**Compact soft gripper for collaborative arms**

**Who needs it, and why**
- Small assembly shops use collaborative arms to handle round plastic goods such as panel push-buttons, caps and small jars.
- Hard jaws mark these goods and need a new set for each size. The shops want one air-worked soft gripper that takes a range of sizes.

**What it must do**
- Hold round work from 20 to 50 mm across.
- Carry 300 g on dry plastic work 40 mm across, with the arm accelerating at up to half a g. Smaller work may be lighter.
- Run at up to 110 cycles a minute.
- Last three million cycles. Worn gripping parts must be replaceable at a bench with hand tools.

**What it must fit**
- Arm flange to ISO 9409-1-50-4-M6: four M6 threads on a 50 mm circle, a 31.5 mm centring recess and a 6 mm pin hole.
- One air line of 6 x 4 mm tube, with an M5 port at the gripper. Our existing controller gives up to +100 kPa and down to -60 kPa.
- The arm's electrical tool socket stays free for the customer.

**Size and mass**
- The work is held at least 130 mm below the arm's flange, so that the wrist clears fixtures.
- No more than 175 mm from flange to lowest point.
- Within a 110 mm circle when fully open, apart from the air line.
- No more than 500 g.

**Use and service**
- Indoors, dry and clean.
- The operator swaps the gripping end with one hex key, without touching the flange screws. It returns to the same angle within half a degree.

**Business**
- 500 a year.
- A middle-priced product: cost matters, but not ahead of grip and life.
- Processes and suppliers are open.

The designer's answer:

**What the brief comes down to**

The grip must carry 0.3 kg × 9.81 × 1.5 = 4.4 N through friction. The head also has to place that grip at least 130 mm below the flange, stay under 500 g and come off with one key. At 500 a year, metal moulds and dies for the structure won't pay back. Moulds for the soft parts will, because there are few other ways to make them.

**1. Three fingers, not two or four**

Two fingers leave round work free to swing between them. Four fingers with 22 mm wide tips would touch each other 11 mm from the axis, so they couldn't close on anything under 22 mm, and the brief asks for 20. Three such tips meet at 11 / tan 60° = 6.4 mm, which is 13 mm work. So there are three fingers at 120°.

**2. The finger is motor, hinge and spring**

Each finger is one hollow piece of 60 Shore A silicone. A smooth tube would have to stretch its whole back in order to bend. A pleated back unfolds instead, while the 3 mm gripping wall hardly stretches, so the finger curls inward. Vacuum folds the pleats and opens it.

- There are four pleats at 9.6 mm pitch, 6.8 mm deep, with 2 mm of silicone in the valleys.
- At 100 kPa the pressure moment about the gripping wall is about 12 N × 5.3 mm = 0.06 N m in a valley and 27 N × 8.4 mm = 0.23 N m at a crest. I rate the finger at the mean, 0.15 N m.
- The pad is 38 mm below the clamp ring, so it presses with 0.15 / 0.038 = 3.95 N.
- The finger is moulded leaning outward by 8°. At grip height the relaxed pads stand on a circle of about 38 mm, so on 40 mm work the pressure goes into force, not travel.
- The lean costs some grip. Three pads hold 3 × 3.95 × (0.8 cos 8° − sin 8°) = 7.7 N at a friction of 0.8. Two fingers would hold 5.2 N.
- Work near 300 g is taken 5 mm further up the pads, 33 mm below the ring. There a pad presses with 0.15 / 0.033 = 4.55 N and three hold 8.9 N. Pleats deep enough to do as much at 38 mm would need about 1.15 times the air for each degree, and a full swing would last 0.61 s, which is too long.
- The air room has rounded corners, R3.5 at the gripping wall and R2.5 at the back, so that a tear has no notch to start from.

**3. A stem makes the reach**

Without the 41 mm shaft the pads would sit 104 mm below the flange. Fingers 26 mm longer would make that up, but the pad force would fall to 0.15 / 0.064 = 2.3 N and the grip to 4.6 N, with almost nothing in hand. A slim stem costs less mass than a full-width spacer.

The shaft is 15 mm with an 8 mm bore. For a careless knock I take 100 N sideways at the ring's mouth. At the top of the plain shaft that gives 100 × 84.5 / 304 = 28 MPa, which is low for aluminium 7075-T6, as it yields at about 500 MPa. I choose that alloy for the seats of the lock screws.

**4. A coupling that stays on the arm**

Bolting the stem straight to the flange would mean undoing the flange screws at each change. Instead, a 65 mm coupling stays on the arm and the stem's head enters its 36 mm socket.

- Two opposed M8 cone-point screws bear on the upper sides of two dimples and draw the collar up evenly. Either one alone keeps the tool in.
- The head fits on two short lands and is relieved between them, so it doesn't wedge.
- A 3 mm pin in a radial slot sets the angle. Its play is 0.05 mm either way at 15 mm radius, or 0.19°.
- The centring spigot is a separate piece, so it can be exchanged without a new coupling.

**5. Air goes through the structure**

Three outside tubes would catch on fixtures. In the manifold, three M5 ports are drilled through the axis to the opposite corners, where a 4 mm riser drops to each finger. The drillings cross, so any port feeds all the fingers. One takes the fitting and two are plugged.

The yoke above grips the manifold's three flat faces with six lugs. Its 13 mm forks let the fitting's 10 mm hexagon through.

**6. Holding soft roots without crushing them**

Glue would make the fingers hard to replace, and separate O-rings would add three parts. Each finger instead has a root flange with a 0.7 mm bead. The ring's pocket is 2.5 mm deep, equal to the flange, and closes metal to metal. The squeeze is therefore fixed at 0.7 / 3.2 = 22%, however hard the screws are tightened.

The ring holds the back and sides of each root. Its middle is open so that the fingers can pass through, and a centre clamp then fills it and holds the fronts. An acetal insert backs the silicone from inside and keeps the neck open under vacuum.

**How each family is made**

- **Coupling, spigot, stem:** turned from bar, with the coupling's holes and the stem's holes and flats milled.
- **Yoke, manifold, clamp ring, centre clamp:** milled from 6061-T6. Casting tools wouldn't pay at 500 a year, and the sealing faces would need milling anyway. The clamp ring and centre clamp are anodised black.
- **Fingers, 1,500 a year:** moulded in one piece between two cheeks round a pleated core, then blown off it with air. Two glued halves would put a seam across the pleats.
- **Root inserts, 1,500 a year:** injection moulded, with 1° of draft.

**Bought parts**

- Screws, dowels, spring washers and port plugs.
- An M5 push-in fitting, a 57 mm length of 6 x 4 tube, and a straight union for the supply tube.
- A shut-off valve and a pressure switch for the air line, beside the controller.
- The head has no wiring.

**Order of assembly**

1. Press two dowels into the clamp ring.
2. Lower each finger through the ring's open middle and slide it outward into its window. Push in the inserts.
3. Lower the manifold on and tighten six M3 clamp screws crosswise.
4. Bring the centre clamp up from below and fit its M4 screw.
5. Fit the plugs with sealant, then the fitting. Test for leaks under pressure and vacuum.
6. Press the pins into stem and yoke. Screw the yoke to the stem with four M4 screws, then to the manifold with six M3 screws.
7. Fit pin, spigot and coupling to the arm.
8. Push the stem in and tighten the two lock screws in turn to 3 N m. Push in the tubes.

To change a finger, take the hand off the arm, unscrew the fitting, which covers one clamp screw, and reverse steps 4 to 2.

**Check against the brief**

- **Work 20 to 50 mm:** to be tested. The tips meet at about 13 mm and should open to about 63 mm at -60 kPa. The opening depends on the silicone batch.
- **300 g at half a g:** to be tested. Taken 33 mm below the ring, the work is held with a calculated 8.9 N against 4.4 N on dry plastic. If friction falls to 0.5, the grip is 3 × 4.55 × (0.5 cos 8° − sin 8°) = 4.9 N. At 38 mm it would be 4.2 N: enough at rest, but not at half a g. So the arm must be taught the higher place for heavy work. These sums take the moulded lean. At the higher place 40 mm work spreads the pads about 3° more, which leaves 8.1 N, or 4.1 N at a friction of 0.5, before the silicone's spring-back is counted. Holding at 0.5 is therefore not shown: friction on the goods must be measured, and if it is that low, the finger roots must move outward. Grip, opening and speed are to be tested with the shut-off valve in the line. On 20 mm work I expect less than half of the pad force.
- **110 cycles a minute:** to be tested. A full swing of 32° each way at 120°/s takes 0.53 s of the 0.545 s available. That leaves almost no time to hold the work, and the shut-off valve may slow the air. At the full rate the fingers therefore open no further than the work needs: a pick of 40 mm work swings only 15° each way, which takes 0.25 s.
- **Three million cycles:** to be tested.
- **No marks on the goods:** to be tested. Only silicone touches them, but it can leave a film on glossy plastic.
- **Bench replacement with hand tools:** met.
- **Flange, air line and free socket:** met.
- **Grip at least 130 mm down:** met, 145 mm, or 140 mm for heavy work.
- **Length up to 175 mm:** met, 156 mm.
- **Within 110 mm when open:** met, about 93 mm.
- **Mass up to 500 g:** to be weighed. The estimate is 400 g, and a sum piece by piece comes nearer 450 g with the robot screws.
- **Change with one key, within half a degree:** met, 0.19° either way, or 0.27° with the head's play in the socket.
- **Cost:** not costed.

There are three weak spots. The grip is lost if the air pressure is lost, so a valve that closes without power, and a pressure switch, sit in the air line beside the controller, outside the model. They shut the air in and stop the arm gently when the pressure falls during a grip. How long the fingers then hold 300 g has to be tested, and a torn tube or finger would still let it drop. That stays open: the buyer has to say what lies below the arm's path, and whether it needs a guard. A leak in one finger weakens all three. The lock cones dent their seats from about 5 N m, so the 3 N m matters.

design.py (build123d, millimetres) builds the pieces and their assembly, and ends with product, the parts list, where each made piece names the folder of its shop programs. Its other words: bodies: what moves as one, the first standing still; joins: how the copies of a body hold; joints: a tree, each at 0 in the pose drawn; after: joints that move first; loose: taken away before the rest moves; flexible: thin and springy; cables: drawn only; order: each copy with the way it comes from, and how far; show: about six seconds of the product at work; stands: false if it is held, hung or bolted down; mounted: what a wall, door or bench holds; tube: a soft hose that may be pinched shut; flexes: a piece that bends as the hinge; hosted: borne by the machine named in part_of; part_of: the larger machine; yearly: how many are made in a year; spec: the ratings, loads, sizes and flows of such a product; drives: what moves each axis; tools: tool points with their payload. Part 1 of 2:

FILE: design.py
"""Compact pneumatic soft gripper with three bellows fingers, for a collaborative arm."""

from functools import cache
from math import cos, radians, sin, tan

from build123d import *


# ---- Common sizes
EDGE = 0.3  # edge break
LEAD = 0.5  # lead-in chamfer
FIT = 0.04  # taken off a pilot's diameter
M3, M4, M5, M6, M8 = 3, 4, 5, 6, 8
PITCH = {M3: 0.5, M4: 0.7, M5: 0.8, M8: 1.25}
CLEAR = {M3: 3.4, M4: 4.5, M6: 6.6}  # clearance holes
CORE = {M3: 2.5, M4: 3.3, M5: 4.2, M8: 6.8}  # tap drills
CAP_HEAD = {M3: (5.5, 2.5), M4: (7, 3), M6: (10, 5)}  # ISO 4762: head, key
SPRING_WASHER = {M3: (3.1, 5.6, 1), M6: (6.1, 9.9, 1.6)}  # DIN 7980: bore, outside, thickness
ROBOT_SCREW_L, SPIGOT_SCREW_L, FOOT_SCREW_L, SIDE_SCREW_L, CLAMP_SCREW_L, CENTRE_SCREW_L = 14, 6, 10, 8, 10, 10
WASHER_SPLIT = 0.5
FINGER_ANGLES = (90, 210, 330)
FACE_ANGLES = (270, 30, 150)  # the manifold's faces, each opposite a finger
INLET_ANGLE = FACE_ANGLES[2]
LOCK_ANGLE = 195

# ---- Coupling and spigot: robot face to ISO 9409-1-50-4-M6
COUPLING_D, COUPLING_H = 65, 16
ROBOT_PCD, ROBOT_SCREW_ANGLES = 50, (45, 135, 225, 315)
ROBOT_CBORE_D, ROBOT_CBORE_H = 11, 10
ROBOT_PIN_D, ROBOT_PIN_L, ROBOT_PIN_DEPTH = 6, 12, 7  # 6 H7 hole
SPIGOT_D, SPIGOT_H = 31.48, 5  # 31.5 g6
SPIGOT_RECESS_D, SPIGOT_RECESS_DEPTH = 24, 1.5
SEAT_D, SEAT_DEPTH, SEAT_GAP = 20, 2.5, 0.2  # the tail bottoms in the seat and the shoulder stands clear
SOCKET_D, SOCKET_DEPTH = 36, 12.5
GROOVE_W, GROOVE_DEPTH, GROOVE_GAP = 6, 2, 50  # in the socket's floor, for the stem's nose; degrees left uncut at the clocking pin
LOCK_D, LOCK_MOUTH_D, LOCK_HEIGHT = M8, 9, 8
LOCK_SIDES = (0, 180)  # two opposed cones draw the collar up evenly, and either one alone keeps the tool in
LOCK_L, LOCK_TIP_D, LOCK_MOUTH_DEPTH = 12, 2, 2
LOCK_TORQUE = 3  # N m, the two tightened in turn; from 5 the cones dent their seats
CLOCK_PIN_D, CLOCK_PIN_R, CLOCK_PIN_PROUD = 3, 15, 0.8
CLOCK_PIN_L = 18  # through the stem's head into the socket's floor
PIN_SLOT_L = 3.8  # radial, so that a pin only clocks and the pilot alone centres
PIN_PRESS_D, PIN_SLIP_D = 2.98, 3.1  # for 3 mm pins

# ---- Stem
HEAD_H, HEAD_POCKET_D, HEAD_POCKET_DEPTH = 12, 24, 10.5
TOP_LAND, LOW_LAND, RELIEF_RAMP = 1, 2, 1  # the head fits on two lands and is relieved between them, so it cannot wedge
NOSE_H, NOSE_GAP = 2, 16  # a rim on the head that leads it in and backs the dimples; it is cut away at the clocking pin
LOCK_AF = 34  # a flat under each dimple keeps a burr off the socket's wall
DIMPLE_D, DIMPLE_PILOT_D, DIMPLE_DEPTH = 7, 2, 3
DIMPLE_DROP = 0.25  # each lock cone bears on its dimple's upper side and draws the stem up
HEAD_D = SOCKET_D - FIT
NOSE_D, NOSE_TOP = HEAD_D - 2 * LEAD, HEAD_H + NOSE_H
GROOVE_R = (NOSE_D + HEAD_POCKET_D) / 4
COLLAR_D, COLLAR_H = 40, 1.5
SHAFT_D, SHAFT_L, SHAFT_BLEND = 15, 41, 5
SHAFT_BORE_D, SHAFT_BORE_DEPTH = 8, 54  # lightening bore from the top of the nose
FOOT_D, FOOT_H, FOOT_AF = 40, 6, 36
FOOT_PCD, FOOT_SCREW_ANGLES = 30, (45, 135, 225, 315)
PILOT_D, PILOT_H = 16, 4
FOOT_DOWEL_R, FOOT_SLOT_W = 14, 3.04  # a dowel in the yoke clocks the hand on the foot, one way only
STEM_L = COLLAR_H + SHAFT_L + FOOT_H

# ---- Yoke
YOKE_D, YOKE_H, YOKE_CHAMFER, YOKE_FLAT = 50, 9, 1, 21.5
LUG_L, LUG_W, FORK_W, LUG_CHAMFER, FORK_CHAMFER = 11, 31, 13, 3, 1
LUG_EDGE = 0.4
LUG_PLAY = 0.05  # on each face, 0.01 to 0.09 as milled; the side screws spring the lugs' ends in until they bear
YOKE_CBORE_D, YOKE_CBORE_H = 8, 4.5
SIDE_SCREW_PITCH, SIDE_SCREW_DROP = 20, 6

# ---- Manifold
BODY_FACE, BODY_CORNER, BODY_H, BODY_CHAMFER, BODY_BLEND = 17.5, 7.5, 19, 1, 1
FLANGE_H = 5
LEAF_BACK, LEAF_HALF, LEAF_CORNER = 31.5, 21, 13
LOBE_R, LOBE_BLEND = 4, 4
INNER_SCREW_R, OUTER_SCREW_R = 27, 34.5
PORT_DROP, PORT_CHAMFER_D = 8, 5.8  # M5 x 0.8 air ports
PLUG_L, PLUG_TIP_D, PLUG_SUNK = 5, 3.8, 0.4  # the two spare ports are plugged, with thread sealant
PORT_THREAD_L, AIRWAY_L = 7, 40
RISER_D, RISER_R = 4, 21
SIDE_THREAD_L, SIDE_DRILL_L = 5, 6.5
DOWEL_D, DOWEL_L, DOWEL_R, DOWEL_DEPTH, DOWEL_ROOM = 3, 8, 25.5, 5, 3.8
DOWEL_TURN = 10  # degrees beside an inner clamp screw, where the ring's land is wide enough for a press fit
TRAY_FACE, TRAY_CORNER, TRAY_DEPTH = 14, 4, 3  # lightening pocket under the yoke
WELL_D, WELL_R, WELL_DEPTH = 10, 10, 11  # lightening holes between the fingers
CENTRE_THREAD_L, CENTRE_DRILL_L = 8.5, 10.5
MANIFOLD_H = FLANGE_H + BODY_H
PORT_Z = MANIFOLD_H - PORT_DROP

# ---- Clamp ring and centre clamp
RING_H, STEP_H = 6, 3.5
STEP_BACK, STEP_HALF, STEP_CORNER, STEP_BLEND = 29.5, 18.5, 11, 4
POCKET_DEPTH, ROOT_PLAY = 2.5, 0.15
RIM_ROOM = 0.5  # round each root flange, for the silicone that the squeezed bead displaces
# The three windows run together in the middle, where a finger's pleats pass freely; the centre clamp then fills it
POCKET_BLEND, CENTRE_PLAY, CENTRE_RECESS_D, CENTRE_FLOOR = 5, 0.05, 18, 3

# ---- Finger: silicone of 60 Shore A; x runs outward from the gripper's axis, y across the finger
# It is moulded leaning outward, square to its even pleats
GRIP_X, KNEE_DROP, FINGER_L, LEAN = 14.5, 14, 58.5, 8
GRIP_WALL, TIP_WALL, WALL_EDGE, TIP_EDGE = 3, 2.2, 1, 0.8
ROOT_HALF, TIP_HALF, WALL_ROOT_HALF = 14, 11, 12.5
NECK_DEPTH, NECK_BACK_HALF, NECK_CORNERS = 12.5, 11, (1, 5)
NECK_L = RING_H + STEP_H
NECK_SIDE = [(GRIP_X, ROOT_HALF), (GRIP_X + NECK_DEPTH, NECK_BACK_HALF)]
MIDDLE_FLAT = GRIP_X * cos(radians(60)) + ROOT_HALF * sin(radians(60))  # from the axis to the line between two necks' corners
RIM_W, BEAD_W, BEAD_H, BEAD_EDGE = 2.5, 1.4, 0.7, 0.6  # root flange and its sealing bead, squeezed by 22%
THROAT_WALLS = (2.5, 1.5)  # front and back, held between centre clamp or ring and insert
THROAT_L, THROAT_HALF, THROAT_CORNER, THROAT_BLEND = 8.5, 10, 3, 2
PAD_WALL, SKIN = 3, 2  # behind the gripping face; in the pleats' valleys and sides
ROOM_CORNERS = (2.5, 3.5)  # of the air room, at the back and at the gripping wall: no notch for a tear to start from
FIRST_PLEAT, PLEAT_PITCH, PLEAT_COUNT = 1.8, 9.6, 4
VALLEY, PLEAT_H, PLEAT_CORNER = 12.6, 6.8, 3.6  # VALLEY: from the gripping face
VALLEY_INSETS, CREST_INSETS = (2.4, 3.4), (1.2, 1.4)  # from the gripping wall's edge, beside the wall and at the back
# Half a pleat, from valley to crest: distance from its middle, and height above the valley
PLEAT_OUTSIDE = ((PLEAT_PITCH / 2, 0), (3.7, 0.3), (3.1, 1.5), (2.7, 2.8), (2.3, 4.1), (1.9, 5.3), (1.2, 6.4), (0, PLEAT_H))
PLEAT_INSIDE = ((PLEAT_PITCH / 2, 0), (3.3, 0.3), (2.1, 1.1), (1.5, 2.3), (1.2, 3.6), (1.05, 4.8), (0.75, 5.7), (0, 6.1))
NECK_ROWS = ((8.4, -0.6), (7.2, -0.5), (6, -0.25), (PLEAT_PITCH / 2, 0))  # the first pleat's run-out inside the neck
# The tip's back: distance below the knee, depth from the gripping face, the two insets, corner radius
TIP_ROWS = (
    (37.7, 12.4, 2.2, 3.1, 3.6), (39.4, 11.5, 2, 2.7, 3.6), (40.5, 9.8, 1.7, 2.3, 3.4), (41.3, 8.1, 1.5, 2, 3),
    (42.1, 6.4, 1.3, 1.7, 2.6), (43, 4.8, 1.2, 1.4, 2), (43.8, 3.3, 1.2, 1.3, 1.4), (44.4, 1.9, 1.2, 1.2, 0.7))
ROOM_END, ROOM_END_BLEND = 38.8, 2  # where the air room ends in the solid tip, below the knee
ROOM_RUN_OUT = (0.8, 0.2)  # its last plain sections, above that blend
RIB_R, RIB_H, RIB_W, RIB_PITCH, FIRST_RIB, RIB_COUNT = 0.6, 0.4, 18, 2.5, 22.5, 9  # grip ribs, their section
WALL_L = (FINGER_L - KNEE_DROP) / cos(radians(LEAN))
OPEN, SHUT = -15, 17  # degrees about the root: the tip goes 11 to 12.5 out at -60 kPa, by the silicone's batch, and meets its neighbours 14 in, at 70 kPa

# ---- Root insert
INSERT_L, INSERT_WALL, INSERT_RIM_W, INSERT_RIM_H = 8, 1.5, 1, 1.5
INSERT_DRAFT, INSERT_PLAY, INSERT_BLEND = 1, 0.1, 0.5

# ---- Air line: push-in parts for 6 x 4 tube
TUBE_D, TUBE_BORE, TUBE_GRIP = 6, 4, 13
GRAB_D, GRAB_L = 5.8, 4  # seal and grab ring, which bite the tube
FITTING_AF, FITTING_HEX_L, FITTING_L, FITTING_THREAD_L, FITTING_BORE = 10, 8, 12, 4, 2.5
BUTTON_D, BUTTON_H, BUTTON_GAP = 9.6, 1.8, 1.2
UNION_D, UNION_L, UNION_WAIST_D = 10.4, 21, 9.6
SLEEVE_D, SLEEVE_L, GASKET_RING_D, GASKET_RING_H = 7.4, 3, 8, 1
TUBE_BEND_R, TUBE_BEND = 125, 14
TUBE_STOP = FITTING_L + BUTTON_GAP + BUTTON_H - TUBE_GRIP
SHORT_TUBE_L = 2 * TUBE_GRIP + TUBE_BEND_R * radians(TUBE_BEND)
UNION_SPAN = UNION_L + 2 * (BUTTON_GAP + BUTTON_H)
SUPPLY_TUBE_WAY = ((-96, 55, 151), (-119, 65, 163), (-142, 72, 176), (-165, 76, 193), (-184, 78, 209), (-211, 80, 230))

# ---- The work: a 22 mm panel switch with a mushroom head; only its outside is drawn
MUSHROOM_D, MUSHROOM_DOME, MUSHROOM_RIM, SKIRT_D, SKIRT_H = 40, 2, 4, 22, 6.5
PLUNGER_D, PLUNGER_L, BARREL_L, GASKET_D, GASKET_H, NUT_D, NUT_H = 16, 7, 8.5, 32, 2.5, 34, 7.5
PANEL_WASHER_D, PANEL_WASHER_H = 31, 1
COIL_WIRE, COIL_PITCH = 0.6, 2.9
BASE_W, BASE_T, BASE_H, BLOCK_H, SWITCH_TURN = 37, 30, 14, 20, 5
NUT_FLUTES, BLOCK_WEB, BASE_CORNER, BASE_SEAM = 48, 2, 1, 0.3
BARREL_PITCH, BARREL_TURNS, BARREL_KEYWAY = 1, 7, 4.5
BLOCK_OUTLINE = ((0, 0), (14.5, 0), (18.5, -8), (18.5, -10.5), (10.5, -13), (10.5, -16), (12, -17), (12, -20), (0, -20))
BLOCK_WINDOWS = (  # offset, drop, width, height, depth, tilt
    (6, 8.5, 4, 8, 2, 0), (7, 17.5, 3.5, 1.2, 3, 0), (7, 0.4, 3.5, 1.2, 3, 0), (16.5, 7.5, 1, 2.5, 2, 30), (4.5, 15, 9, 2.2, 0.4, 0))
TERMINAL_X, TERMINAL_DROP, TERMINAL_TILT, TERMINAL_D, TERMINAL_H, TERMINAL_SLOT = 14.5, 11.75, 17, 6, 3, 1
TERMINAL_PLATE_W, TERMINAL_PLATE_H = 7, 1
SWITCH_DROP, SET_DOWN = 142, 22  # below the robot face; how far the arm backs off to leave it
SWITCH_H = MUSHROOM_DOME + MUSHROOM_RIM + SKIRT_H + PLUNGER_L + BARREL_L + PANEL_WASHER_H + GASKET_H + NUT_H + BASE_H + BLOCK_H

# ---- Heights
FACE_Z = SWITCH_DROP + SWITCH_H
STEM_Z = FACE_Z - COUPLING_H
YOKE_Z = STEM_Z - STEM_L - YOKE_H
ROOT_Z = YOKE_Z - MANIFOLD_H
SWITCH_Z = FACE_Z - SWITCH_DROP

UP = (Align.CENTER, Align.CENTER, Align.MIN)
DOWN = (Align.CENTER, Align.CENTER, Align.MAX)
FLIP = Rot(180, 0, 0)


def polar(r, angle, z=0):
    return (r * cos(radians(angle)), r * sin(radians(angle)), z)


def side_plane(angle, r, z):
    """A plane that faces outward at that azimuth, with its y axis up."""
    return Plane(polar(r, angle, z), x_dir=polar(1, angle + 90), z_dir=polar(1, angle))


CLAMP_SCREWS = [polar(OUTER_SCREW_R, a) for a in FINGER_ANGLES] + [polar(INNER_SCREW_R, a) for a in FACE_ANGLES]
DOWELS = [polar(DOWEL_R, FACE_ANGLES[1] - DOWEL_TURN), polar(DOWEL_R, FACE_ANGLES[2] + DOWEL_TURN)]
SIDE_SCREWS = [(-SIDE_SCREW_PITCH / 2, 0), (SIDE_SCREW_PITCH / 2, 0)]
ROBOT_SCREWS = [polar(ROBOT_PCD / 2, a) for a in ROBOT_SCREW_ANGLES]
ROBOT_PIN = (0, -ROBOT_PCD / 2)
CLOCK_PIN = (0, CLOCK_PIN_R)
FOOT_SCREWS = [polar(FOOT_PCD / 2, a) for a in FOOT_SCREW_ANGLES]
YOKE_SCREWS = [polar(FOOT_PCD / 2, a + LOCK_ANGLE) for a in FOOT_SCREW_ANGLES]
FOOT_DOWEL, YOKE_DOWEL = (0, FOOT_DOWEL_R), polar(FOOT_DOWEL_R, 90 + LOCK_ANGLE)[:2]
WELLS = [polar(WELL_R, a) for a in FACE_ANGLES]
RELIEF = [  # radius and height, from the head's top land to its low one
    (HEAD_D / 2, HEAD_H - LEAD - TOP_LAND), (NOSE_D / 2, HEAD_H - LEAD - TOP_LAND - RELIEF_RAMP),
    (NOSE_D / 2, LOW_LAND + RELIEF_RAMP), (HEAD_D / 2, LOW_LAND)]


# ---- Outlines

def turned(*corners):
    """A half section from (radius, z) corners, to be revolved about Z."""
    with BuildSketch(Plane.XZ) as half:
        Polygon(*corners, align=None)
    return half.sketch


def drilled(d, depth, mouth=0):
    """What a 118 degree drill takes out below z = 0, with a 90 degree chamfer out to the mouth's diameter."""
    entry = [(mouth / 2, 0), (d / 2, (d - mouth) / 2)] if mouth else [(d / 2, 0)]
    with BuildPart() as hole:
        revolve(turned((0, 0), *entry, (d / 2, -depth), (0, -depth - d / 2 * tan(radians(31)))), Axis.Z)
    return hole.part


def trefoil(back, half, corner, blend, lobes=()):
    """A round-cornered leaf for each finger, with lobes for the screws and blended hollows."""
    with BuildSketch() as outline:
        with PolarLocations(back / 2, len(FINGER_ANGLES), FINGER_ANGLES[0]):
            RectangleRounded(back, 2 * half, corner)
        for spot in lobes:
            with Locations(spot):
                Circle(LOBE_R)
        offset(amount=blend)
        offset(amount=-blend, mode=Mode.REPLACE)
    return outline.sketch


@cache
def flange_outline():
    return trefoil(LEAF_BACK, LEAF_HALF, LEAF_CORNER, LOBE_BLEND, CLAMP_SCREWS)


@cache
def step_outline():
    return trefoil(STEP_BACK, STEP_HALF, STEP_CORNER, STEP_BLEND)


def body_outline(face=BODY_FACE, corner=BODY_CORNER):
    with BuildSketch() as outline:
        RegularPolygon(face, 3, major_radius=False, rotation=FINGER_ANGLES[0])
        fillet(outline.vertices(), corner)
    return outline.sketch


def pin_slot(spot, width):
    with BuildSketch() as outline:
        with Locations(spot):
            SlotOverall(PIN_SLOT_L, width, rotation=90)
    return outline.sketch


def nose_groove():
    with BuildSketch() as outline:
        with BuildLine():
            path = CenterArc((0, 0), GROOVE_R, 90 + GROOVE_GAP / 2, 360 - GROOVE_GAP)
        SlotArc(path, GROOVE_W)
    return outline.sketch


def fork_outline():
    """The fork and the room below its two lugs, as seen on a flat of the yoke."""
    fork, side = FORK_W / 2, LUG_W / 2
    half = [(fork, 0), (fork, FORK_CHAMFER - LUG_L), (fork + FORK_CHAMFER, -LUG_L), (side, -LUG_L), (side, -2 * LUG_L)]
    with BuildSketch() as outline:
        Polygon(*[(-x, y) for x, y in half], *half[::-1], align=None)
    return outline.sketch


def yoke_outline():
    with BuildSketch() as outline:
        Circle(YOKE_D / 2)
        RegularPolygon(YOKE_FLAT, 3, major_radius=False, rotation=FINGER_ANGLES[0], mode=Mode.INTERSECT)
    return outline.sketch


def neck_outline(grow=0):
    """The finger's section where it passes through the clamp ring."""
    with BuildSketch() as outline:
        Polygon(*[(x, -y) for x, y in NECK_SIDE], *NECK_SIDE[::-1], align=None)
        fillet(outline.vertices().group_by(Axis.X)[-1], NECK_CORNERS[1])
        fillet(outline.vertices().group_by(Axis.X)[0], NECK_CORNERS[0])
        if grow:
            offset(amount=grow)
    return outline.sketch


def three_windows(half):
    """An outline for each finger, from the (x, y) corners of one side; the back corners follow the neck's."""
    with BuildSketch() as window:
        Polygon(*[(x, -y) for x, y in half], *half[::-1], align=None)
        fillet(window.vertices().group_by(Axis.X)[-1], NECK_CORNERS[1])
    with BuildSketch() as outline:
        with PolarLocations(0, len(FINGER_ANGLES), FINGER_ANGLES[0]):
            add(window.sketch)
    return outline.sketch


def middle_outline(face, flat):
    """A hexagon with a face toward each finger and a short flat between each two."""
    with BuildSketch() as outline:
        RegularPolygon(face, 3, major_radius=False, rotation=FACE_ANGLES[0])
        RegularPolygon(flat, 3, major_radius=False, rotation=FINGER_ANGLES[0], mode=Mode.INTERSECT)
    return outline.sketch


@cache
def window_outline():
    """The clamp ring's opening: the back and sides of each finger's neck, and the middle between them."""
    with BuildSketch() as outline:
        add([three_windows(NECK_SIDE), middle_outline(GRIP_X, MIDDLE_FLAT)])
        offset(amount=ROOT_PLAY)
    return outline.sketch


@cache
def pocket_outline():
    """The room for the three root flanges, open toward the middle."""
    with BuildSketch() as outline:
        add(three_windows([(0, ROOT_HALF), *NECK_SIDE]))
        offset(amount=RIM_W + RIM_ROOM + POCKET_BLEND)
        offset(amount=-POCKET_BLEND, mode=Mode.REPLACE)
    return outline.sketch


def centre_outline():
    return middle_outline(GRIP_X - ROOT_PLAY, MIDDLE_FLAT + ROOT_PLAY - CENTRE_PLAY)


def throat_outline(grow=0):
    """The opening in the finger's neck."""
    front, back = GRIP_X + THROAT_WALLS[0] - grow, GRIP_X + NECK_DEPTH - THROAT_WALLS[1] + grow
    with BuildSketch() as outline:
        with Locations(((front + back) / 2, 0)):
            RectangleRounded(back - front, 2 * (THROAT_HALF + grow), THROAT_CORNER + grow)
    return outline.sketch


# ---- Metal pieces

def make_coupling():
    r, h, socket, seat = COUPLING_D / 2, COUPLING_H, SOCKET_D / 2, SEAT_D / 2
    with BuildPart() as coupling:
        revolve(turned(
            (0, -SEAT_DEPTH), (seat, -SEAT_DEPTH), (seat, -EDGE), (seat + EDGE, 0), (r - LEAD, 0), (r, -LEAD),
            (r, LEAD - h), (r - LEAD, -h), (socket + LEAD, -h), (socket, LEAD - h), (socket, SOCKET_DEPTH - h),
            (0, SOCKET_DEPTH - h)), Axis.Z)
        Hole(CLEAR[M3] / 2)
        with Locations(Plane.XY.offset(-h).reverse()), Locations(*ROBOT_SCREWS):
            CounterBoreHole(CLEAR[M6] / 2, ROBOT_CBORE_D / 2, ROBOT_CBORE_H)
        with Locations(ROBOT_PIN):
            CounterSinkHole(ROBOT_PIN_D / 2, ROBOT_PIN_D / 2 + EDGE, ROBOT_PIN_DEPTH, 90)
        extrude(pin_slot(CLOCK_PIN, PIN_SLIP_D), SOCKET_DEPTH - h, mode=Mode.SUBTRACT)
        extrude(Plane.XY.offset(SOCKET_DEPTH - h) * nose_groove(), GROOVE_DEPTH, dir=(0, 0, 1), mode=Mode.SUBTRACT)
        with Locations(*[side_plane(side, r, LOCK_HEIGHT - h) for side in LOCK_SIDES]):
            CounterBoreHole(LOCK_D / 2, LOCK_MOUTH_D / 2, LOCK_MOUTH_DEPTH, r - socket + 1)
    return coupling.part


def make_spigot():
    r, tail, low = SPIGOT_D / 2, (SEAT_D - FIT) / 2, -SEAT_DEPTH
    with BuildPart() as spigot:
        revolve(turned(
            (0, SPIGOT_H), (r - LEAD, SPIGOT_H), (r, SPIGOT_H - LEAD), (r, SEAT_GAP + EDGE), (r - EDGE, SEAT_GAP),
            (tail, SEAT_GAP), (tail, low + EDGE), (tail - EDGE, low), (0, low)), Axis.Z)
        with Locations((0, 0, SPIGOT_H)):
            CounterBoreHole(M3 / 2, SPIGOT_RECESS_D / 2, SPIGOT_RECESS_DEPTH)
    return spigot.part


def make_stem():
    head, collar, shaft, foot, pilot = HEAD_D / 2, COLLAR_D / 2, SHAFT_D / 2, FOOT_D / 2, (PILOT_D - FIT) / 2
    nose, pocket, floor, end = NOSE_D / 2, HEAD_POCKET_D / 2, HEAD_H - HEAD_POCKET_DEPTH, -STEM_L - PILOT_H
    dimple, bore = drilled(DIMPLE_PILOT_D, DIMPLE_DEPTH, DIMPLE_D), drilled(SHAFT_BORE_D, SHAFT_BORE_DEPTH)
    with BuildPart() as stem:
        with BuildSketch(Plane.XZ) as half:
            Polygon(
                (0, floor), (pocket, floor), (pocket, NOSE_TOP), (nose - LEAD, NOSE_TOP), (nose, NOSE_TOP - LEAD), (nose, HEAD_H),
                (head, HEAD_H - LEAD), *RELIEF, (head, 0), (collar, 0), (collar, -COLLAR_H), (shaft, -COLLAR_H), (shaft, FOOT_H - STEM_L),
                (foot, FOOT_H - STEM_L), (foot, -STEM_L), (pilot, -STEM_L), (pilot, end + LEAD), (pilot - LEAD, end), (0, end), align=None)
            fillet(half.vertices().filter_by_position(Axis.X, shaft - 0.1, shaft + 0.1).sort_by(Axis.Y)[-2:], SHAFT_BLEND)
        revolve(axis=Axis.Z)
        with Locations((0, 0, NOSE_TOP)):
            add(bore, mode=Mode.SUBTRACT)
        with Locations((*CLOCK_PIN, HEAD_H)):
            Box(NOSE_GAP, NOSE_GAP, NOSE_H, align=UP, mode=Mode.SUBTRACT)
            CounterSinkHole(PIN_PRESS_D / 2, PIN_PRESS_D / 2 + EDGE, HEAD_H + COLLAR_H + 1, 90)
        with BuildSketch(Plane.XY.offset(LOW_LAND + RELIEF_RAMP)):
            Circle(SOCKET_D)
            Rectangle(LOCK_AF, 2 * SOCKET_D, mode=Mode.SUBTRACT)
        extrude(amount=NOSE_TOP, mode=Mode.SUBTRACT)
        with Locations(*[side_plane(side, LOCK_AF / 2, LOCK_HEIGHT - DIMPLE_DROP) for side in LOCK_SIDES]):
            add(dimple, mode=Mode.SUBTRACT)
        with BuildSketch(Plane.XY.offset(-STEM_L)):
            Circle(FOOT_D)
            Rectangle(FOOT_AF, FOOT_AF, mode=Mode.SUBTRACT)
        extrude(amount=FOOT_H, mode=Mode.SUBTRACT)
        with Locations((0, 0, -STEM_L)), Locations(*FOOT_SCREWS):
            Cylinder(M4 / 2, FOOT_H, align=UP, mode=Mode.SUBTRACT)
        extrude(Plane.XY.offset(-STEM_L) * pin_slot(FOOT_DOWEL, FOOT_SLOT_W), DOWEL_ROOM, mode=Mode.SUBTRACT)
    return stem.part


def make_yoke():
    inner, outer, fork = BODY_FACE + LUG_PLAY, LUG_W / 2, FORK_W / 2
    with BuildPart() as yoke:
        extrude(yoke_outline(), YOKE_H)
        chamfer(yoke.edges().group_by(Axis.Z)[-1], LUG_EDGE)
        for angle in FACE_ANGLES:
            with BuildSketch(side_plane(angle, inner, 0)):
                Polygon(
                    (fork, 0), (fork, FORK_CHAMFER - LUG_L), (fork + FORK_CHAMFER, -LUG_L), (outer - LUG_CHAMFER, -LUG_L),
                    (outer, LUG_CHAMFER - LUG_L), (outer, 0), align=None)
                mirror(about=Plane.YZ)
            extrude(amount=YOKE_FLAT - inner)
            with BuildSketch(side_plane(angle + 90, 0, -LUG_L)):
                Polygon((-inner, 0), (-inner, LEAD), (-inner - LEAD, 0), align=None)
            extrude(amount=outer, both=True, mode=Mode.SUBTRACT)
            extrude(side_plane(angle, YOKE_FLAT - LUG_EDGE, 0) * fork_outline(), LUG_EDGE, taper=-45, mode=Mode.SUBTRACT)
            with Locations(side_plane(angle, YOKE_FLAT, -SIDE_SCREW_DROP)), Locations(*SIDE_SCREWS):
                Cylinder(CLEAR[M3] / 2, YOKE_FLAT - inner, align=DOWN, mode=Mode.SUBTRACT)
        r = YOKE_D / 2
        revolve(turned((0, -LUG_L), (r, -LUG_L), (r, YOKE_H - YOKE_CHAMFER), (r - YOKE_CHAMFER, YOKE_H), (0, YOKE_H)), Axis.Z, mode=Mode.INTERSECT)
        with Locations((0, 0, YOKE_H)):
            CounterSinkHole(PILOT_D / 2, PILOT_D / 2 + LEAD, counter_sink_angle=90)
        with Locations(*YOKE_SCREWS):
            Cylinder(YOKE_CBORE_D / 2, YOKE_CBORE_H, align=UP, mode=Mode.SUBTRACT)
            Cylinder(CLEAR[M4] / 2, YOKE_H, align=UP, mode=Mode.SUBTRACT)
        with Locations((*YOKE_DOWEL, YOKE_H)):
            CounterSinkHole(PIN_PRESS_D / 2, PIN_PRESS_D / 2 + EDGE, DOWEL_DEPTH, 90)
    return yoke.part


def make_manifold():
    port, airway = drilled(M5, PORT_THREAD_L, PORT_CHAMFER_D), drilled(CORE[M5], AIRWAY_L)
    side_thread, side_drill = drilled(M3, SIDE_THREAD_L), drilled(CORE[M3], SIDE_DRILL_L)
    centre_thread, centre_drill = drilled(M4, CENTRE_THREAD_L, M4 + 2 * EDGE), drilled(CORE[M4], CENTRE_DRILL_L)
    riser = drilled(RISER_D, PORT_Z)
    with BuildPart() as manifold:
        extrude(flange_outline(), FLANGE_H)
        extrude(body_outline(), MANIFOLD_H)
        fillet(manifold.faces().filter_by(Plane.XY).sort_by(Axis.Z)[1].inner_wires()[0].edges(), BODY_BLEND)
        chamfer(manifold.edges().group_by(Axis.Z)[-1], BODY_CHAMFER)
        extrude(Plane.XY.offset(MANIFOLD_H) * body_outline(TRAY_FACE, TRAY_CORNER), -TRAY_DEPTH, mode=Mode.SUBTRACT)
        with Locations(*WELLS):
            Cylinder(WELL_D / 2, WELL_DEPTH, align=UP, mode=Mode.SUBTRACT)
        add([centre_thread, centre_drill], rotation=(180, 0, 0), mode=Mode.SUBTRACT)
        with Locations(*CLAMP_SCREWS):
            Hole(CLEAR[M3] / 2)
        for angle in FACE_ANGLES:
            with Locations(side_plane(angle, BODY_FACE, PORT_Z)):
                add([port, airway], mode=Mode.SUBTRACT)
            with Locations(side_plane(angle, BODY_FACE, MANIFOLD_H - SIDE_SCREW_DROP)), Locations(*SIDE_SCREWS):
                add([side_thread, side_drill], mode=Mode.SUBTRACT)
        with Locations(*[polar(RISER_R, angle) for angle in FINGER_ANGLES]):
            add(riser, rotation=(180, 0, 0), mode=Mode.SUBTRACT)
        with Locations(*[Pos(spot) * FLIP for spot in DOWELS]):
            CounterSinkHole(PIN_SLIP_D / 2, PIN_SLIP_D / 2 + EDGE, DOWEL_ROOM, 90)
    return manifold.part


def make_clamp_ring():
    with BuildPart() as ring:
        extrude(flange_outline(), -RING_H)
        extrude(step_outline(), -RING_H - STEP_H)
        extrude(pocket_outline(), -POCKET_DEPTH, mode=Mode.SUBTRACT)
        extrude(window_outline(), -NECK_L, mode=Mode.SUBTRACT)
        bottom, _, ledge, top = ring.faces().filter_by(Plane.XY).group_by(Axis.Z)
        chamfer([edge for face in bottom + ledge + top for edge in face.inner_wires()[0].edges()], EDGE)
        with Locations(*CLAMP_SCREWS):
            Hole(M3 / 2)
        with Locations(*DOWELS):
            CounterSinkHole(PIN_PRESS_D / 2, PIN_PRESS_D / 2 + EDGE, DOWEL_DEPTH, 90)
    return ring.part


def make_centre_clamp():
    """The fourth side of each window: its ledges hold the root flanges' fronts, and its land closes on the manifold."""
    with BuildPart() as clamp:
        extrude(centre_outline(), -NECK_L)
        chamfer(clamp.edges().group_by(Axis.Z)[0], EDGE)
        for angle in FINGER_ANGLES:
            with BuildSketch(side_plane(angle + 90, 0, 0)):
                land, face = GRIP_X - RIM_W - RIM_ROOM, GRIP_X - ROOT_PLAY
                Polygon(
                    (-land + EDGE, 0), (-face, 0), (-face, -POCKET_DEPTH - EDGE), (-face + EDGE, -POCKET_DEPTH),
                    (-land, -POCKET_DEPTH), (-land, -EDGE), align=None)
            extrude(amount=2 * ROOT_HALF, both=True, mode=Mode.SUBTRACT)
        with Locations(Pos(0, 0, -NECK_L) * FLIP):
            CounterBoreHole(CLEAR[M4] / 2, CENTRE_RECESS_D / 2, NECK_L - CENTRE_FLOOR)
    return clamp.part


# ---- Finger

def station(s, tilt=LEAN):
    """A plane across the finger, s below the knee along the gripping face, with its outer side tilted up."""
    lean = radians(LEAN if s > 0 else 0)
    origin = (GRIP_X + s * sin(lean), 0, -KNEE_DROP - s * cos(lean))
    return Plane(origin, x_dir=(cos(radians(tilt)), 0, sin(radians(tilt))), z_dir=(-sin(radians(tilt)), 0, cos(radians(tilt))))


def wall_half(s):
    return ROOT_HALF + (TIP_HALF - ROOT_HALF) * max(s, 0) / WALL_L


def back_section(s, front, depth, front_inset, back_inset, back_corner, front_corner=0):
    front_half, back_half = wall_half(s) - front_inset, wall_half(s) - back_inset
    with BuildSketch(station(s)) as section:
        Polygon((front, -front_half), (depth, -back_half), (depth, back_half), (front, front_half), align=None)
        fillet(section.vertices().group_by(Axis.X)[-1], back_corner)
        if front_corner:
            fillet(section.vertices().group_by(Axis.X)[0], front_corner)
    return section.sketch


def pleat_sections(half_pleat, front, wall, *corners):
    """Sections through the pleats; wall is 0 for the outside, and the skin for the air room."""
    pleat = [(-d, h) for d, h in half_pleat[1:]] + list(half_pleat[-2::-1])
    rows = [(FIRST_PLEAT - d, h) for d, h in NECK_ROWS]
    rows += [(FIRST_PLEAT + k * PLEAT_PITCH + d, h) for k in range(PLEAT_COUNT) for d, h in pleat]
    sections = []
    for s, height in rows:
        rise = max(height, 0) / PLEAT_H
        shares = (rise**2, rise * (2 - rise))  # a pleat is a lozenge from the side: thin at the wall, full at the back
        insets = [valley + (crest - valley) * share + wall for valley, crest, share in zip(VALLEY_INSETS, CREST_INSETS, shares)]
        sections.append(back_section(s, front, VALLEY + height - wall, *insets, *corners))
    return sections


@cache
def finger_outside():
    with BuildPart() as finger:
        # Gripping wall
        with BuildSketch(station(NECK_L - KNEE_DROP - 1, 0)):
            RectangleRounded(GRIP_WALL, 2 * WALL_ROOT_HALF, WALL_EDGE, align=(Align.MIN, Align.CENTER))
        with BuildSketch(station(0, 0)):
            RectangleRounded(GRIP_WALL, 2 * ROOT_HALF, WALL_EDGE, align=(Align.MIN, Align.CENTER))
        with BuildSketch(station(WALL_L, 0)):
            RectangleRounded(TIP_WALL, 2 * TIP_HALF, WALL_EDGE, align=(Align.MIN, Align.CENTER))
        loft(ruled=True)
        fillet(finger.edges().group_by(Axis.Z)[0], TIP_EDGE)
        # Pleated back and tip
        loft(pleat_sections(PLEAT_OUTSIDE, WALL_EDGE, 0, PLEAT_CORNER) + [back_section(s, WALL_EDGE, *row) for s, *row in TIP_ROWS])
        # Neck, root flange and sealing bead
        extrude(neck_outline(), -NECK_L)
        extrude(neck_outline(RIM_W), -POCKET_DEPTH)
        with BuildSketch():
            add(neck_outline((RIM_W + BEAD_W) / 2))
            add(neck_outline((RIM_W - BEAD_W) / 2), mode=Mode.SUBTRACT)
        extrude(amount=BEAD_H)
        fillet(finger.edges().group_by(Axis.Z)[-1], BEAD_EDGE)
        # Grip ribs
        with Locations(*[station(FIRST_RIB + k * RIB_PITCH) for k in range(RIB_COUNT)]), Locations((RIB_R - RIB_H, 0)):
            Cylinder(RIB_R, RIB_W, rotation=(90, 0, 0))
    return finger.part


@cache
def finger_room():
    """The air room, which the mould's core forms."""
    run_out = [ROOM_END - ROOM_END_BLEND - rise for rise in ROOM_RUN_OUT]
    sections = pleat_sections(PLEAT_INSIDE, PAD_WALL, SKIN, *ROOM_CORNERS)
    sections += [back_section(s, PAD_WALL, VALLEY - SKIN, *[inset + SKIN for inset in VALLEY_INSETS], *ROOM_CORNERS) for s in run_out]
    with BuildPart() as end:
        extrude(sections[-1], run_out[-1] - ROOM_END, dir=station(0).z_dir)
        fillet(end.faces().sort_by(Axis.Z)[0].edges(), ROOM_END_BLEND)
    with BuildPart() as room:
        extrude(throat_outline(), -THROAT_L)
        fillet(room.edges().group_by(Axis.Z)[0], THROAT_BLEND)
        loft(sections)
        add(end.part)
        extrude(throat_outline(INSERT_RIM_W), -INSERT_RIM_H)
    return room.part


def make_finger():
    with BuildPart() as finger:
        add(finger_outside())
        add(finger_room(), mode=Mode.SUBTRACT)
    return finger.part


def make_root_insert():
    with BuildPart() as insert:
        extrude(throat_outline(), -INSERT_L, taper=INSERT_DRAFT)
        fillet(insert.edges().group_by(Axis.Z)[0], INSERT_WALL + INSERT_BLEND)
        extrude(throat_outline(INSERT_RIM_W - INSERT_PLAY), -INSERT_RIM_H)
        fillet(insert.faces().filter_by(Plane.XY).sort_by(Axis.Z)[1].inner_wires()[0].edges(), INSERT_BLEND)
        extrude(throat_outline(-INSERT_WALL), INSERT_WALL - INSERT_L, taper=INSERT_DRAFT, mode=Mode.SUBTRACT)
        fillet(insert.faces().filter_by(Plane.XY).sort_by(Axis.Z)[1].edges(), INSERT_BLEND)
        with Locations((RISER_R, 0)):
            Hole(RISER_D / 2)
    return insert.part


# ---- Bought parts

def hex_socket(af, depth):
    with BuildPart() as socket:
        with BuildSketch():
            RegularPolygon(af / 2, 6, major_radius=False)
        extrude(amount=-depth)
    return socket.part


def make_cap_screw(d, length):
    """ISO 4762."""
    head, key = CAP_HEAD[d]
    socket, c = hex_socket(key, 0.55 * d), d / 10
    with BuildPart() as screw:
        revolve(turned(
            (0, d), (head / 2 - c, d), (head / 2, d - c), (head / 2, 0), (d / 2, 0),
            (d / 2, c - length), (d / 2 - c, -length), (0, -length)), Axis.Z)
        with Locations((0, 0, d)):
            add(socket, mode=Mode.SUBTRACT)
    return screw.part


def make_set_screw(d, length, tip_d):
    """ISO 4026 with a flat point, ISO 4027 with a cone."""
    socket = hex_socket(d / 2, 0.4 * d)
    with BuildPart() as screw:
        revolve(turned((0, 0), (d / 2, 0), (d / 2, (d - tip_d) / 2 - length), (tip_d / 2, -length), (0, -length)), Axis.Z)
        add(socket, mode=Mode.SUBTRACT)
    return screw.part


def make_spring_washer(d):
    bore, outside, thickness = SPRING_WASHER[d]
    with BuildPart() as washer:
        Cylinder(outside / 2, thickness, align=UP)
        Hole(bore / 2)
        Box(WASHER_SPLIT, outside, thickness, align=(Align.CENTER, Align.MIN, Align.MIN), mode=Mode.SUBTRACT)
    return washer.part


def make_pin(d, length):
    """ISO 2338."""
    with BuildPart() as pin:
        Cylinder(d / 2, length, align=UP)
        chamfer(pin.edges().filter_by(GeomType.CIRCLE), d / 10)
    return pin.part


def make_fitting():
    r, bore = FITTING_AF / 2, FITTING_BORE / 2
    with BuildPart() as fitting:
        with BuildSketch(Plane.XY.offset(GASKET_RING_H)):
            RegularPolygon(r, 6, major_radius=False)
        extrude(amount=FITTING_HEX_L - GASKET_RING_H)
        Cylinder(GASKET_RING_D / 2, GASKET_RING_H, align=UP)
        with Locations((0, 0, FITTING_HEX_L)):
            Cylinder(r - 0.1, FITTING_L - FITTING_HEX_L, align=UP)
        Cylinder(M5 / 2, FITTING_THREAD_L, align=DOWN)
        with Locations((0, 0, FITTING_L)):
            CounterBoreHole(bore, GRAB_D / 2, FITTING_L - TUBE_STOP)
            Hole(SLEEVE_D / 2, SLEEVE_L)
    return fitting.part


def make_release_button():
    with BuildPart() as button:
        with Locations((0, 0, BUTTON_GAP)):
            Cylinder(BUTTON_D / 2, BUTTON_H, align=UP)
            fillet(button.edges().filter_by(GeomType.CIRCLE), LEAD)
            Cylinder(SLEEVE_D / 2, BUTTON_GAP + SLEEVE_L, align=DOWN)
        Hole(TUBE_D / 2)
    return button.part


def make_union():
    end, neck, r, stop = UNION_SPAN / 2, UNION_L / 2, UNION_D / 2, UNION_SPAN / 2 - TUBE_GRIP
    half = [
        (UNION_WAIST_D / 2, 1), (r, 2), (r, neck - LEAD), (r - LEAD, neck), (SLEEVE_D / 2, neck), (SLEEVE_D / 2, end - BUTTON_H),
        (BUTTON_D / 2, end - BUTTON_H), (BUTTON_D / 2, end - LEAD), (BUTTON_D / 2 - LEAD, end), (TUBE_D / 2, end),
        (TUBE_D / 2, stop + GRAB_L), (GRAB_D / 2, stop + GRAB_L), (GRAB_D / 2, stop), (TUBE_BORE / 2, stop)]
    with BuildPart() as union:
        revolve(turned(*half, *[(x, -z) for x, z in half[::-1]]), Axis.Z)
    return union.part


def along_tube(past):
    """The place on the air line, in the fitting's frame, that lies so far past the end of the short tube's bend."""
    a = radians(TUBE_BEND)
    y, z = TUBE_BEND_R * (1 - cos(a)), TUBE_STOP + TUBE_GRIP + TUBE_BEND_R * sin(a)
    return Pos(0, y + past * sin(a), z + past * cos(a)) * Rot(-TUBE_BEND, 0, 0)


def make_short_tube():
    with BuildPart() as tube:
        with BuildLine(Plane.YZ):
            inside = Line((0, TUBE_STOP), (0, TUBE_STOP + TUBE_GRIP))
            bend = JernArc(inside @ 1, inside % 1, TUBE_BEND_R, -TUBE_BEND)
            Line(bend @ 1, bend @ 1 + (bend % 1) * TUBE_GRIP)
        with BuildSketch(Plane.XY.offset(TUBE_STOP)):
            Circle(TUBE_D / 2)
            Circle(TUBE_BORE / 2, mode=Mode.SUBTRACT)
        sweep()
    return tube.part


# ---- The work, each part from the top of the mushroom head

PLUNGER_TOP = -MUSHROOM_DOME - MUSHROOM_RIM - SKIRT_H
BARREL_TOP = PLUNGER_TOP - PLUNGER_L
NUT_TOP = BARREL_TOP - BARREL_L - PANEL_WASHER_H - GASKET_H
BASE_TOP = NUT_TOP - NUT_H
BLOCK_TOP = BASE_TOP - BASE_H


def make_switch_head():
    r, rim = MUSHROOM_D / 2, -MUSHROOM_DOME - MUSHROOM_RIM
    with BuildPart() as head:
        with BuildSketch(Plane.XZ):
            with BuildLine():
                TangentArc((0, 0), (r - 1, -MUSHROOM_DOME), tangent=(1, 0))
                Polyline((r - 1, -MUSHROOM_DOME), (r, -MUSHROOM_DOME - 1), (r, rim), (SKIRT_D / 2, rim), (SKIRT_D / 2, PLUNGER_TOP), (0, PLUNGER_TOP), (0, 0))
            make_face()
        revolve(axis=Axis.Z)
    return head.part


def make_switch_plunger():
    with BuildPart() as plunger:
        with Locations((0, 0, PLUNGER_TOP)):
            Cylinder(PLUNGER_D / 2, PLUNGER_L, align=DOWN)
    return plunger.part


def make_switch_spring():
    with BuildPart() as spring:
        with BuildLine():
            coil = Helix(COIL_PITCH, PLUNGER_L - 2 * COIL_WIRE, (PLUNGER_D + COIL_WIRE) / 2 + 0.1, center=(0, 0, BARREL_TOP + COIL_WIRE))
        with BuildSketch(Plane(coil @ 0, z_dir=coil % 0)):
            Circle(COIL_WIRE / 2)
        sweep(is_frenet=True)
    return spring.part


def make_switch_housing():
    with BuildPart() as housing:
        with Locations((0, 0, BARREL_TOP)):
            Cylinder(SKIRT_D / 2, BARREL_TOP - BASE_TOP, align=DOWN)
        with Locations((0, 0, NUT_TOP)):
            Cylinder(GASKET_D / 2, GASKET_H, align=UP)
        with Locations((0, 0, BASE_TOP)):
            Box(BASE_W, BASE_T, BASE_H, align=DOWN)
        fillet(housing.edges().filter_by(Axis.Z).filter_by_position(Axis.Z, BLOCK_TOP, BASE_TOP), BASE_CORNER)
        with Locations((0, 0, BASE_TOP)), GridLocations(0, BASE_T, 1, 2):
            Box(BASE_SEAM, 2 * BASE_SEAM, BASE_H, align=DOWN, mode=Mode.SUBTRACT)
        with BuildSketch(Plane.XZ):
            with Locations(*[(SKIRT_D / 2, BARREL_TOP - (k + 0.8) * BARREL_PITCH) for k in range(BARREL_TURNS)]):
                RegularPolygon(BARREL_PITCH / 2, 3, rotation=180)
        revolve(axis=Axis.Z, mode=Mode.SUBTRACT)
        with Locations((0, -SKIRT_D / 2, BARREL_TOP)):
            Box(BARREL_KEYWAY, 2 * BARREL_PITCH, BARREL_L, align=DOWN, mode=Mode.SUBTRACT)
    return housing.part


def make_switch_washer():
    with BuildPart() as washer:
        with BuildSketch(Plane.XY.offset(NUT_TOP + GASKET_H)):
            Circle(PANEL_WASHER_D / 2)
            Circle(SKIRT_D / 2, mode=Mode.SUBTRACT)
        extrude(amount=PANEL_WASHER_H)
    return washer.part


def make_switch_nut():
    with BuildPart() as nut:
        with BuildSketch(Plane.XY.offset(BASE_TOP)):
            Circle(NUT_D / 2)
            Circle(SKIRT_D / 2, mode=Mode.SUBTRACT)
            with PolarLocations(NUT_D / 2, NUT_FLUTES):
                Circle(LEAD, mode=Mode.SUBTRACT)
        extrude(amount=NUT_H)
    return nut.part


def make_contact_block():
    with BuildPart() as block:
        with BuildSketch(Plane.XZ):
            with Locations((0, BLOCK_TOP)):
                Rectangle(BASE_W, BLOCK_H, align=(Align.CENTER, Align.MAX))
        extrude(amount=BLOCK_WEB)
        with BuildSketch(Plane.XZ):
            with Locations((0, BLOCK_TOP)):
                Polygon(*BLOCK_OUTLINE, align=None)
            mirror(about=Plane.YZ)
        extrude(amount=BASE_T / 2)
        for x, drop, w, h, depth, tilt in BLOCK_WINDOWS:
            with BuildSketch(Plane.XZ.offset(BASE_T / 2)):
                with Locations((x, BLOCK_TOP - drop)):
                    Rectangle(w, h, rotation=tilt)
                mirror(about=Plane.YZ)
            extrude(amount=depth, both=True, mode=Mode.SUBTRACT)
    return block.part


def make_terminal():
    with BuildPart() as terminal:
        Box(TERMINAL_PLATE_W, TERMINAL_PLATE_W, TERMINAL_PLATE_H, align=DOWN)
        Cylinder(TERMINAL_D / 2, TERMINAL_H, align=DOWN)
        with Locations((0, 0, -TERMINAL_H)):
            Box(TERMINAL_SLOT, TERMINAL_D, TERMINAL_SLOT, align=UP, mode=Mode.SUBTRACT)
    return terminal.part

# ---- Places

AT_FACE = Pos(0, 0, FACE_Z) * Rot(0, 0, LOCK_ANGLE)
AT_STEM = Pos(0, 0, STEM_Z) * Rot(0, 0, LOCK_ANGLE)
AT_ROOT = Pos(0, 0, ROOT_Z)
AT_FINGERS = [AT_ROOT * Rot(0, 0, angle) for angle in FINGER_ANGLES]
AT_PORTS = [side_plane(angle, BODY_FACE, ROOT_Z + PORT_Z).location for angle in FACE_ANGLES]
AT_INLET = AT_PORTS[FACE_ANGLES.index(INLET_ANGLE)]
AT_SWITCH = Pos(0, 0, SWITCH_Z) * Rot(0, 0, SWITCH_TURN)
AT_TERMINALS = [
    AT_SWITCH * Rot(0, 0, turn) * Pos(side * TERMINAL_X, -BASE_T / 3, BLOCK_TOP - TERMINAL_DROP) * Rot(0, -side * TERMINAL_TILT, 0)
    for turn in (0, 180) for side in (-1, 1)]
LOCK_R = (LOCK_AF - DIMPLE_D + LOCK_TIP_D) / 2 + DIMPLE_DROP + LOCK_L

if __name__ == "__main__":
    finger, insert, block, terminal = make_finger(), make_root_insert(), make_contact_block(), make_terminal()
    robot_screw, robot_washer = make_cap_screw(M6, ROBOT_SCREW_L), make_spring_washer(M6)
    foot_screw, side_screw = make_cap_screw(M4, FOOT_SCREW_L), make_cap_screw(M3, SIDE_SCREW_L)
    clamp_screw, clamp_washer = make_cap_screw(M3, CLAMP_SCREW_L), make_spring_washer(M3)
    dowel, plug, lock_screw = make_pin(DOWEL_D, DOWEL_L), make_set_screw(M5, PLUG_L, PLUG_TIP_D), make_set_screw(LOCK_D, LOCK_L, LOCK_TIP_D)
    robot_seats = [AT_FACE * Pos(x, y, ROBOT_CBORE_H - COUPLING_H) * FLIP for x, y, _ in ROBOT_SCREWS]
    clamp_seats = [AT_ROOT * Pos(x, y, FLANGE_H) for x, y, _ in CLAMP_SCREWS]
    side_seats = [side_plane(a, YOKE_FLAT, YOKE_Z - SIDE_SCREW_DROP).location * Pos(*p) for a in FACE_ANGLES for p in SIDE_SCREWS]
    assembly = Compound(children=[
        AT_FACE * make_coupling(),  # Coupling-1
        AT_FACE * make_spigot(),  # Spigot-1
        AT_FACE * Pos(0, 0, SOCKET_DEPTH - COUPLING_H) * FLIP * make_cap_screw(M3, SPIGOT_SCREW_L),  # Spigot screw-1
        AT_FACE * Pos(*ROBOT_PIN, -ROBOT_PIN_DEPTH) * make_pin(ROBOT_PIN_D, ROBOT_PIN_L),  # Robot pin-1
        *[seat * robot_washer for seat in robot_seats],  # Robot washer
        *[seat * Pos(0, 0, SPRING_WASHER[M6][2]) * robot_screw for seat in robot_seats],  # Robot screw
        *[AT_STEM * side_plane(side, LOCK_R, LOCK_HEIGHT).location * lock_screw for side in LOCK_SIDES],  # Lock screw
        AT_STEM * make_stem(),  # Stem-1
        AT_STEM * Pos(*CLOCK_PIN, -COLLAR_H - CLOCK_PIN_PROUD) * make_pin(CLOCK_PIN_D, CLOCK_PIN_L),  # Clocking pin-1
        Pos(0, 0, YOKE_Z) * make_yoke(),  # Yoke-1
        Pos(*YOKE_DOWEL, YOKE_Z + YOKE_H - DOWEL_DEPTH) * dowel,  # Foot dowel-1
        *[Pos(x, y, YOKE_Z + YOKE_CBORE_H) * FLIP * foot_screw for x, y, _ in YOKE_SCREWS],  # Foot screw
        *[seat * side_screw for seat in side_seats],  # Side screw
        AT_ROOT * make_manifold(),  # Manifold-1
        *[port * Pos(0, 0, -PLUG_SUNK) * plug for port in AT_PORTS[:2]],  # Port plug
        AT_ROOT * make_clamp_ring(),  # Clamp ring-1
        AT_ROOT * make_centre_clamp(),  # Centre clamp-1
        AT_ROOT * Pos(0, 0, -CENTRE_FLOOR) * FLIP * make_cap_screw(M4, CENTRE_SCREW_L),  # Centre screw-1
        *[AT_ROOT * Pos(x, y, -DOWEL_DEPTH) * dowel for x, y, _ in DOWELS],  # Dowel
        *[seat * clamp_washer for seat in clamp_seats],  # Clamp washer
        *[seat * Pos(0, 0, SPRING_WASHER[M3][2]) * clamp_screw for seat in clamp_seats],  # Clamp screw
        *[place * finger for place in AT_FINGERS],  # Finger
        *[place * insert for place in AT_FINGERS],  # Root insert
        AT_INLET * make_fitting(),  # Fitting-1
        AT_INLET * Pos(0, 0, FITTING_L) * make_release_button(),  # Release button-1
        AT_INLET * make_short_tube(),  # Short tube-1
        AT_INLET * along_tube(UNION_SPAN / 2) * make_union(),  # Union-1
        AT_SWITCH * make_switch_head(),  # Switch head-1
        AT_SWITCH * make_switch_plunger(),  # Switch plunger-1
        AT_SWITCH * make_switch_spring(),  # Switch spring-1
        AT_SWITCH * make_switch_housing(),  # Switch housing-1
        AT_SWITCH * make_switch_washer(),  # Switch washer-1
        AT_SWITCH * make_switch_nut(),  # Switch nut-1
        AT_SWITCH * block,  # Front contact block-1
        AT_SWITCH * Rot(0, 0, 180) * block,  # Rear contact block-1
        *[place * terminal for place in AT_TERMINALS],  # Switch terminal
    ])


# ---- Product

def point(place, x=0, y=0, z=0):
    return [round(v, 3) for v in (place * Pos(x, y, z)).position]


def outward(angle):
    return [round(v, 4) for v in polar(1, angle)]


def copies(name, count):
    return [f"{name}-{k + 1}" for k in range(count)]


def with_washers(kind, count, tip):
    """Each screw takes its spring washer beforehand, over its tip, and the two are handled as one."""
    return [{"group": f"{kind} screw {k}", "steps": [{"put": [f"{kind} screw-{k}"]}, {"put": [f"{kind} washer-{k}"], "from": tip, "travel": 16}]}
            for k in range(1, count + 1)]


def male_thread(d, length):
    return [{"male": True, "d": d, "pitch": PITCH[d], "from": [0, 0, 0], "to": [0, 0, -length]}]


ALUMINIUM = {"material": "aluminium 6061-T6", "finish": "aluminium"}
STAINLESS = {"finish": "stainless steel"}
# A key down its bore turns the fitting; it comes out to free the clamp screw beneath it. Its hex socket is drawn round
FITTING = "push-in fitting M5 for 6 mm tube, with gasket and hex socket, -100 kPa to 1 MPa"
SWITCH = {"bought": "22 mm panel push-button with mushroom head", "prop": True}
WORK = [
    "Switch head-1", "Switch plunger-1", "Switch spring-1", "Switch housing-1", "Switch washer-1", "Switch nut-1",
    "Front contact block-1", "Rear contact block-1", *copies("Switch terminal", 4)]
FINGERS = ("rear finger", "left finger", "right finger")
ABOVE, BELOW = [0, 0, 1], [0, 0, -1]
FINGER_WAY = ((8, 0), (3, 4), (6, 58))  # a finger's moves out of its seat: inward, and up
UNION_MOUTH = AT_INLET * along_tube(UNION_SPAN)
UNION_WAY = point(Rot(UNION_MOUTH.orientation), z=1)
WORKING_BAR, PAYLOAD_KG = 1, 0.3
HEAVY_GRIP = 33  # below the clamp ring, where work near the full payload is taken; the light switch sits lower
FINGER_TORQUE, FINGER_SPEED = 0.15, 120  # N m at 100 kPa, or 4 N on the pad 38 below the ring; degrees a second, for 110 cycles a minute

product = {
    "name": "Three-finger pneumatic soft gripper",
    "yearly": 500,
    "part_of": "collaborative robot arm",
    "stands": False,
    "mounted": ["Coupling-1", *copies("Robot screw", 4)],
    "pieces": {
        "Coupling": {"folder": "coupling", **ALUMINIUM},
        "Spigot": {"folder": "spigot", **ALUMINIUM},
        "Stem": {"folder": "stem", **ALUMINIUM, "material": "aluminium 7075-T6"},  # for the seats of the lock cones
        "Yoke": {"folder": "yoke", **ALUMINIUM},
        "Manifold": {"folder": "manifold", **ALUMINIUM},
        "Clamp ring": {"folder": "clamp_ring", **ALUMINIUM, "finish": "black anodised"},
        "Centre clamp": {"folder": "centre_clamp", **ALUMINIUM, "finish": "black anodised"},
        "Finger": {"folder": "finger", "material": "silicone", "finish": "#0c48a0 rubber"},
        "Root insert": {"folder": "root_insert", "material": "acetal (POM)", "finish": "white plastic"},
        "Robot screw": {"bought": f"ISO4762 M6x{ROBOT_SCREW_L}", **STAINLESS, "hosted": True},
        "Robot washer": {"bought": "spring washer DIN 7980 for M6", "material": "stainless steel 304", **STAINLESS},
        "Robot pin": {"bought": f"ISO2338 {ROBOT_PIN_D}x{ROBOT_PIN_L}"},
        "Spigot screw": {"bought": f"ISO4762 M3x{SPIGOT_SCREW_L}", **STAINLESS},
        "Lock screw": {
            "bought": f"cone-point set screw ISO 4027 M8x{LOCK_L} with locking patch, tightened to {LOCK_TORQUE} N m",
            "material": "alloy steel 42CrMo4", "finish": "blackened steel",
            "threads": male_thread(LOCK_D, LOCK_L - (LOCK_D - LOCK_TIP_D) / 2)},
        "Clocking pin": {"bought": f"ISO2338 {CLOCK_PIN_D}x{CLOCK_PIN_L}", "finish": "blackened steel"},
        "Foot screw": {"bought": f"ISO4762 M4x{FOOT_SCREW_L}", **STAINLESS},
        "Foot dowel": {"bought": f"ISO2338 {DOWEL_D}x{DOWEL_L}"},
        "Centre screw": {"bought": f"ISO4762 M4x{CENTRE_SCREW_L}", **STAINLESS},
        "Side screw": {"bought": f"ISO4762 M3x{SIDE_SCREW_L}", **STAINLESS},
        "Clamp screw": {"bought": f"ISO4762 M3x{CLAMP_SCREW_L}", **STAINLESS},
        "Clamp washer": {"bought": "spring washer DIN 7980 for M3", "material": "stainless steel 304", **STAINLESS},
        "Dowel": {"bought": f"ISO2338 {DOWEL_D}x{DOWEL_L}"},
        "Port plug": {"bought": f"ISO4026 M5x{PLUG_L}", **STAINLESS},
        "Fitting": {"bought": FITTING, "material": "brass C360", "finish": "brass", "grams": 4, "threads": male_thread(M5, FITTING_THREAD_L)},
        "Release button": {"bought": FITTING, "material": "acetal (POM)", "finish": "#b4b2a6 plastic"},
        "Short tube": {"bought": f"polyurethane tube 6 x 4, cut to {SHORT_TUBE_L:.0f} mm", "material": "TPU", "finish": "clear", "tube": TUBE_D, "flexible": True},
        "Union": {"bought": "straight push-in union for 6 mm tube, -100 kPa to 1 MPa", "material": "PBT-GF30", "finish": "#b4b2a6 plastic", "grams": 2.5},
        "Switch head": {**SWITCH, "material": "PC", "finish": "#089a58 plastic", "grams": 5},
        "Switch plunger": {**SWITCH, "material": "acetal (POM)", "finish": "#dcd8d4 plastic", "grams": 3},
        "Switch spring": {**SWITCH, "material": "stainless steel 304", **STAINLESS},
        "Switch housing": {**SWITCH, "material": "PA6", "finish": "black plastic", "grams": 14},
        "Switch washer": {**SWITCH, "material": "steel DC01", "finish": "zinc steel"},
        "Switch nut": {**SWITCH, "material": "PA6", "finish": "#b4b2ac plastic", "grams": 4},
        "Front contact block": {**SWITCH, "material": "PC", "finish": "#bc4a68 plastic", "grams": 11},
        "Rear contact block": {**SWITCH, "material": "PC", "finish": "#2a94c8 plastic", "grams": 11},
        "Switch terminal": {**SWITCH, "material": "mild steel S235", "finish": "zinc steel"},
    },
    "bodies": {"head": ["Coupling-1"], **{name: [f"Finger-{k + 1}"] for k, name in enumerate(FINGERS)}, "work": WORK},
    # Spigot, foot, side and centre screws go in with medium threadlocker and the port plugs with sealant; these are listed as plain threads
    "joins": [
        ["Robot pin-1", "Coupling-1", "press"],  # m6 in H7, a light drive fit, and the arm's flange shuts it in
        ["Clocking pin-1", "Stem-1", "press"],
        ["Foot dowel-1", "Yoke-1", "press"],
        *[[dowel, "Clamp ring-1", "press"] for dowel in copies("Dowel", 2)],
        # The tube is pushed in by hand, held by each collet's teeth and let go by its button
        ["Short tube-1", "Fitting-1", "press"],
        ["Short tube-1", "Union-1", "press"],
    ],
    "joints": [
        *[{"name": name, "type": "hinge", "on": "head", "moves": name, "flexes": f"Finger-{k + 1}",
           "at": point(AT_FINGERS[k], GRIP_X + GRIP_WALL / 2, 0, -NECK_L), "axis": outward(FINGER_ANGLES[k] + 90), "range": [OPEN, SHUT]}
          for k, name in enumerate(FINGERS)],
        {"name": "set down", "type": "slide", "on": "head", "moves": "work", "at": [0, 0, SWITCH_Z], "axis": BELOW,
         "range": [0, SET_DOWN], "loose": True, "after": dict.fromkeys(FINGERS, OPEN)},
    ],
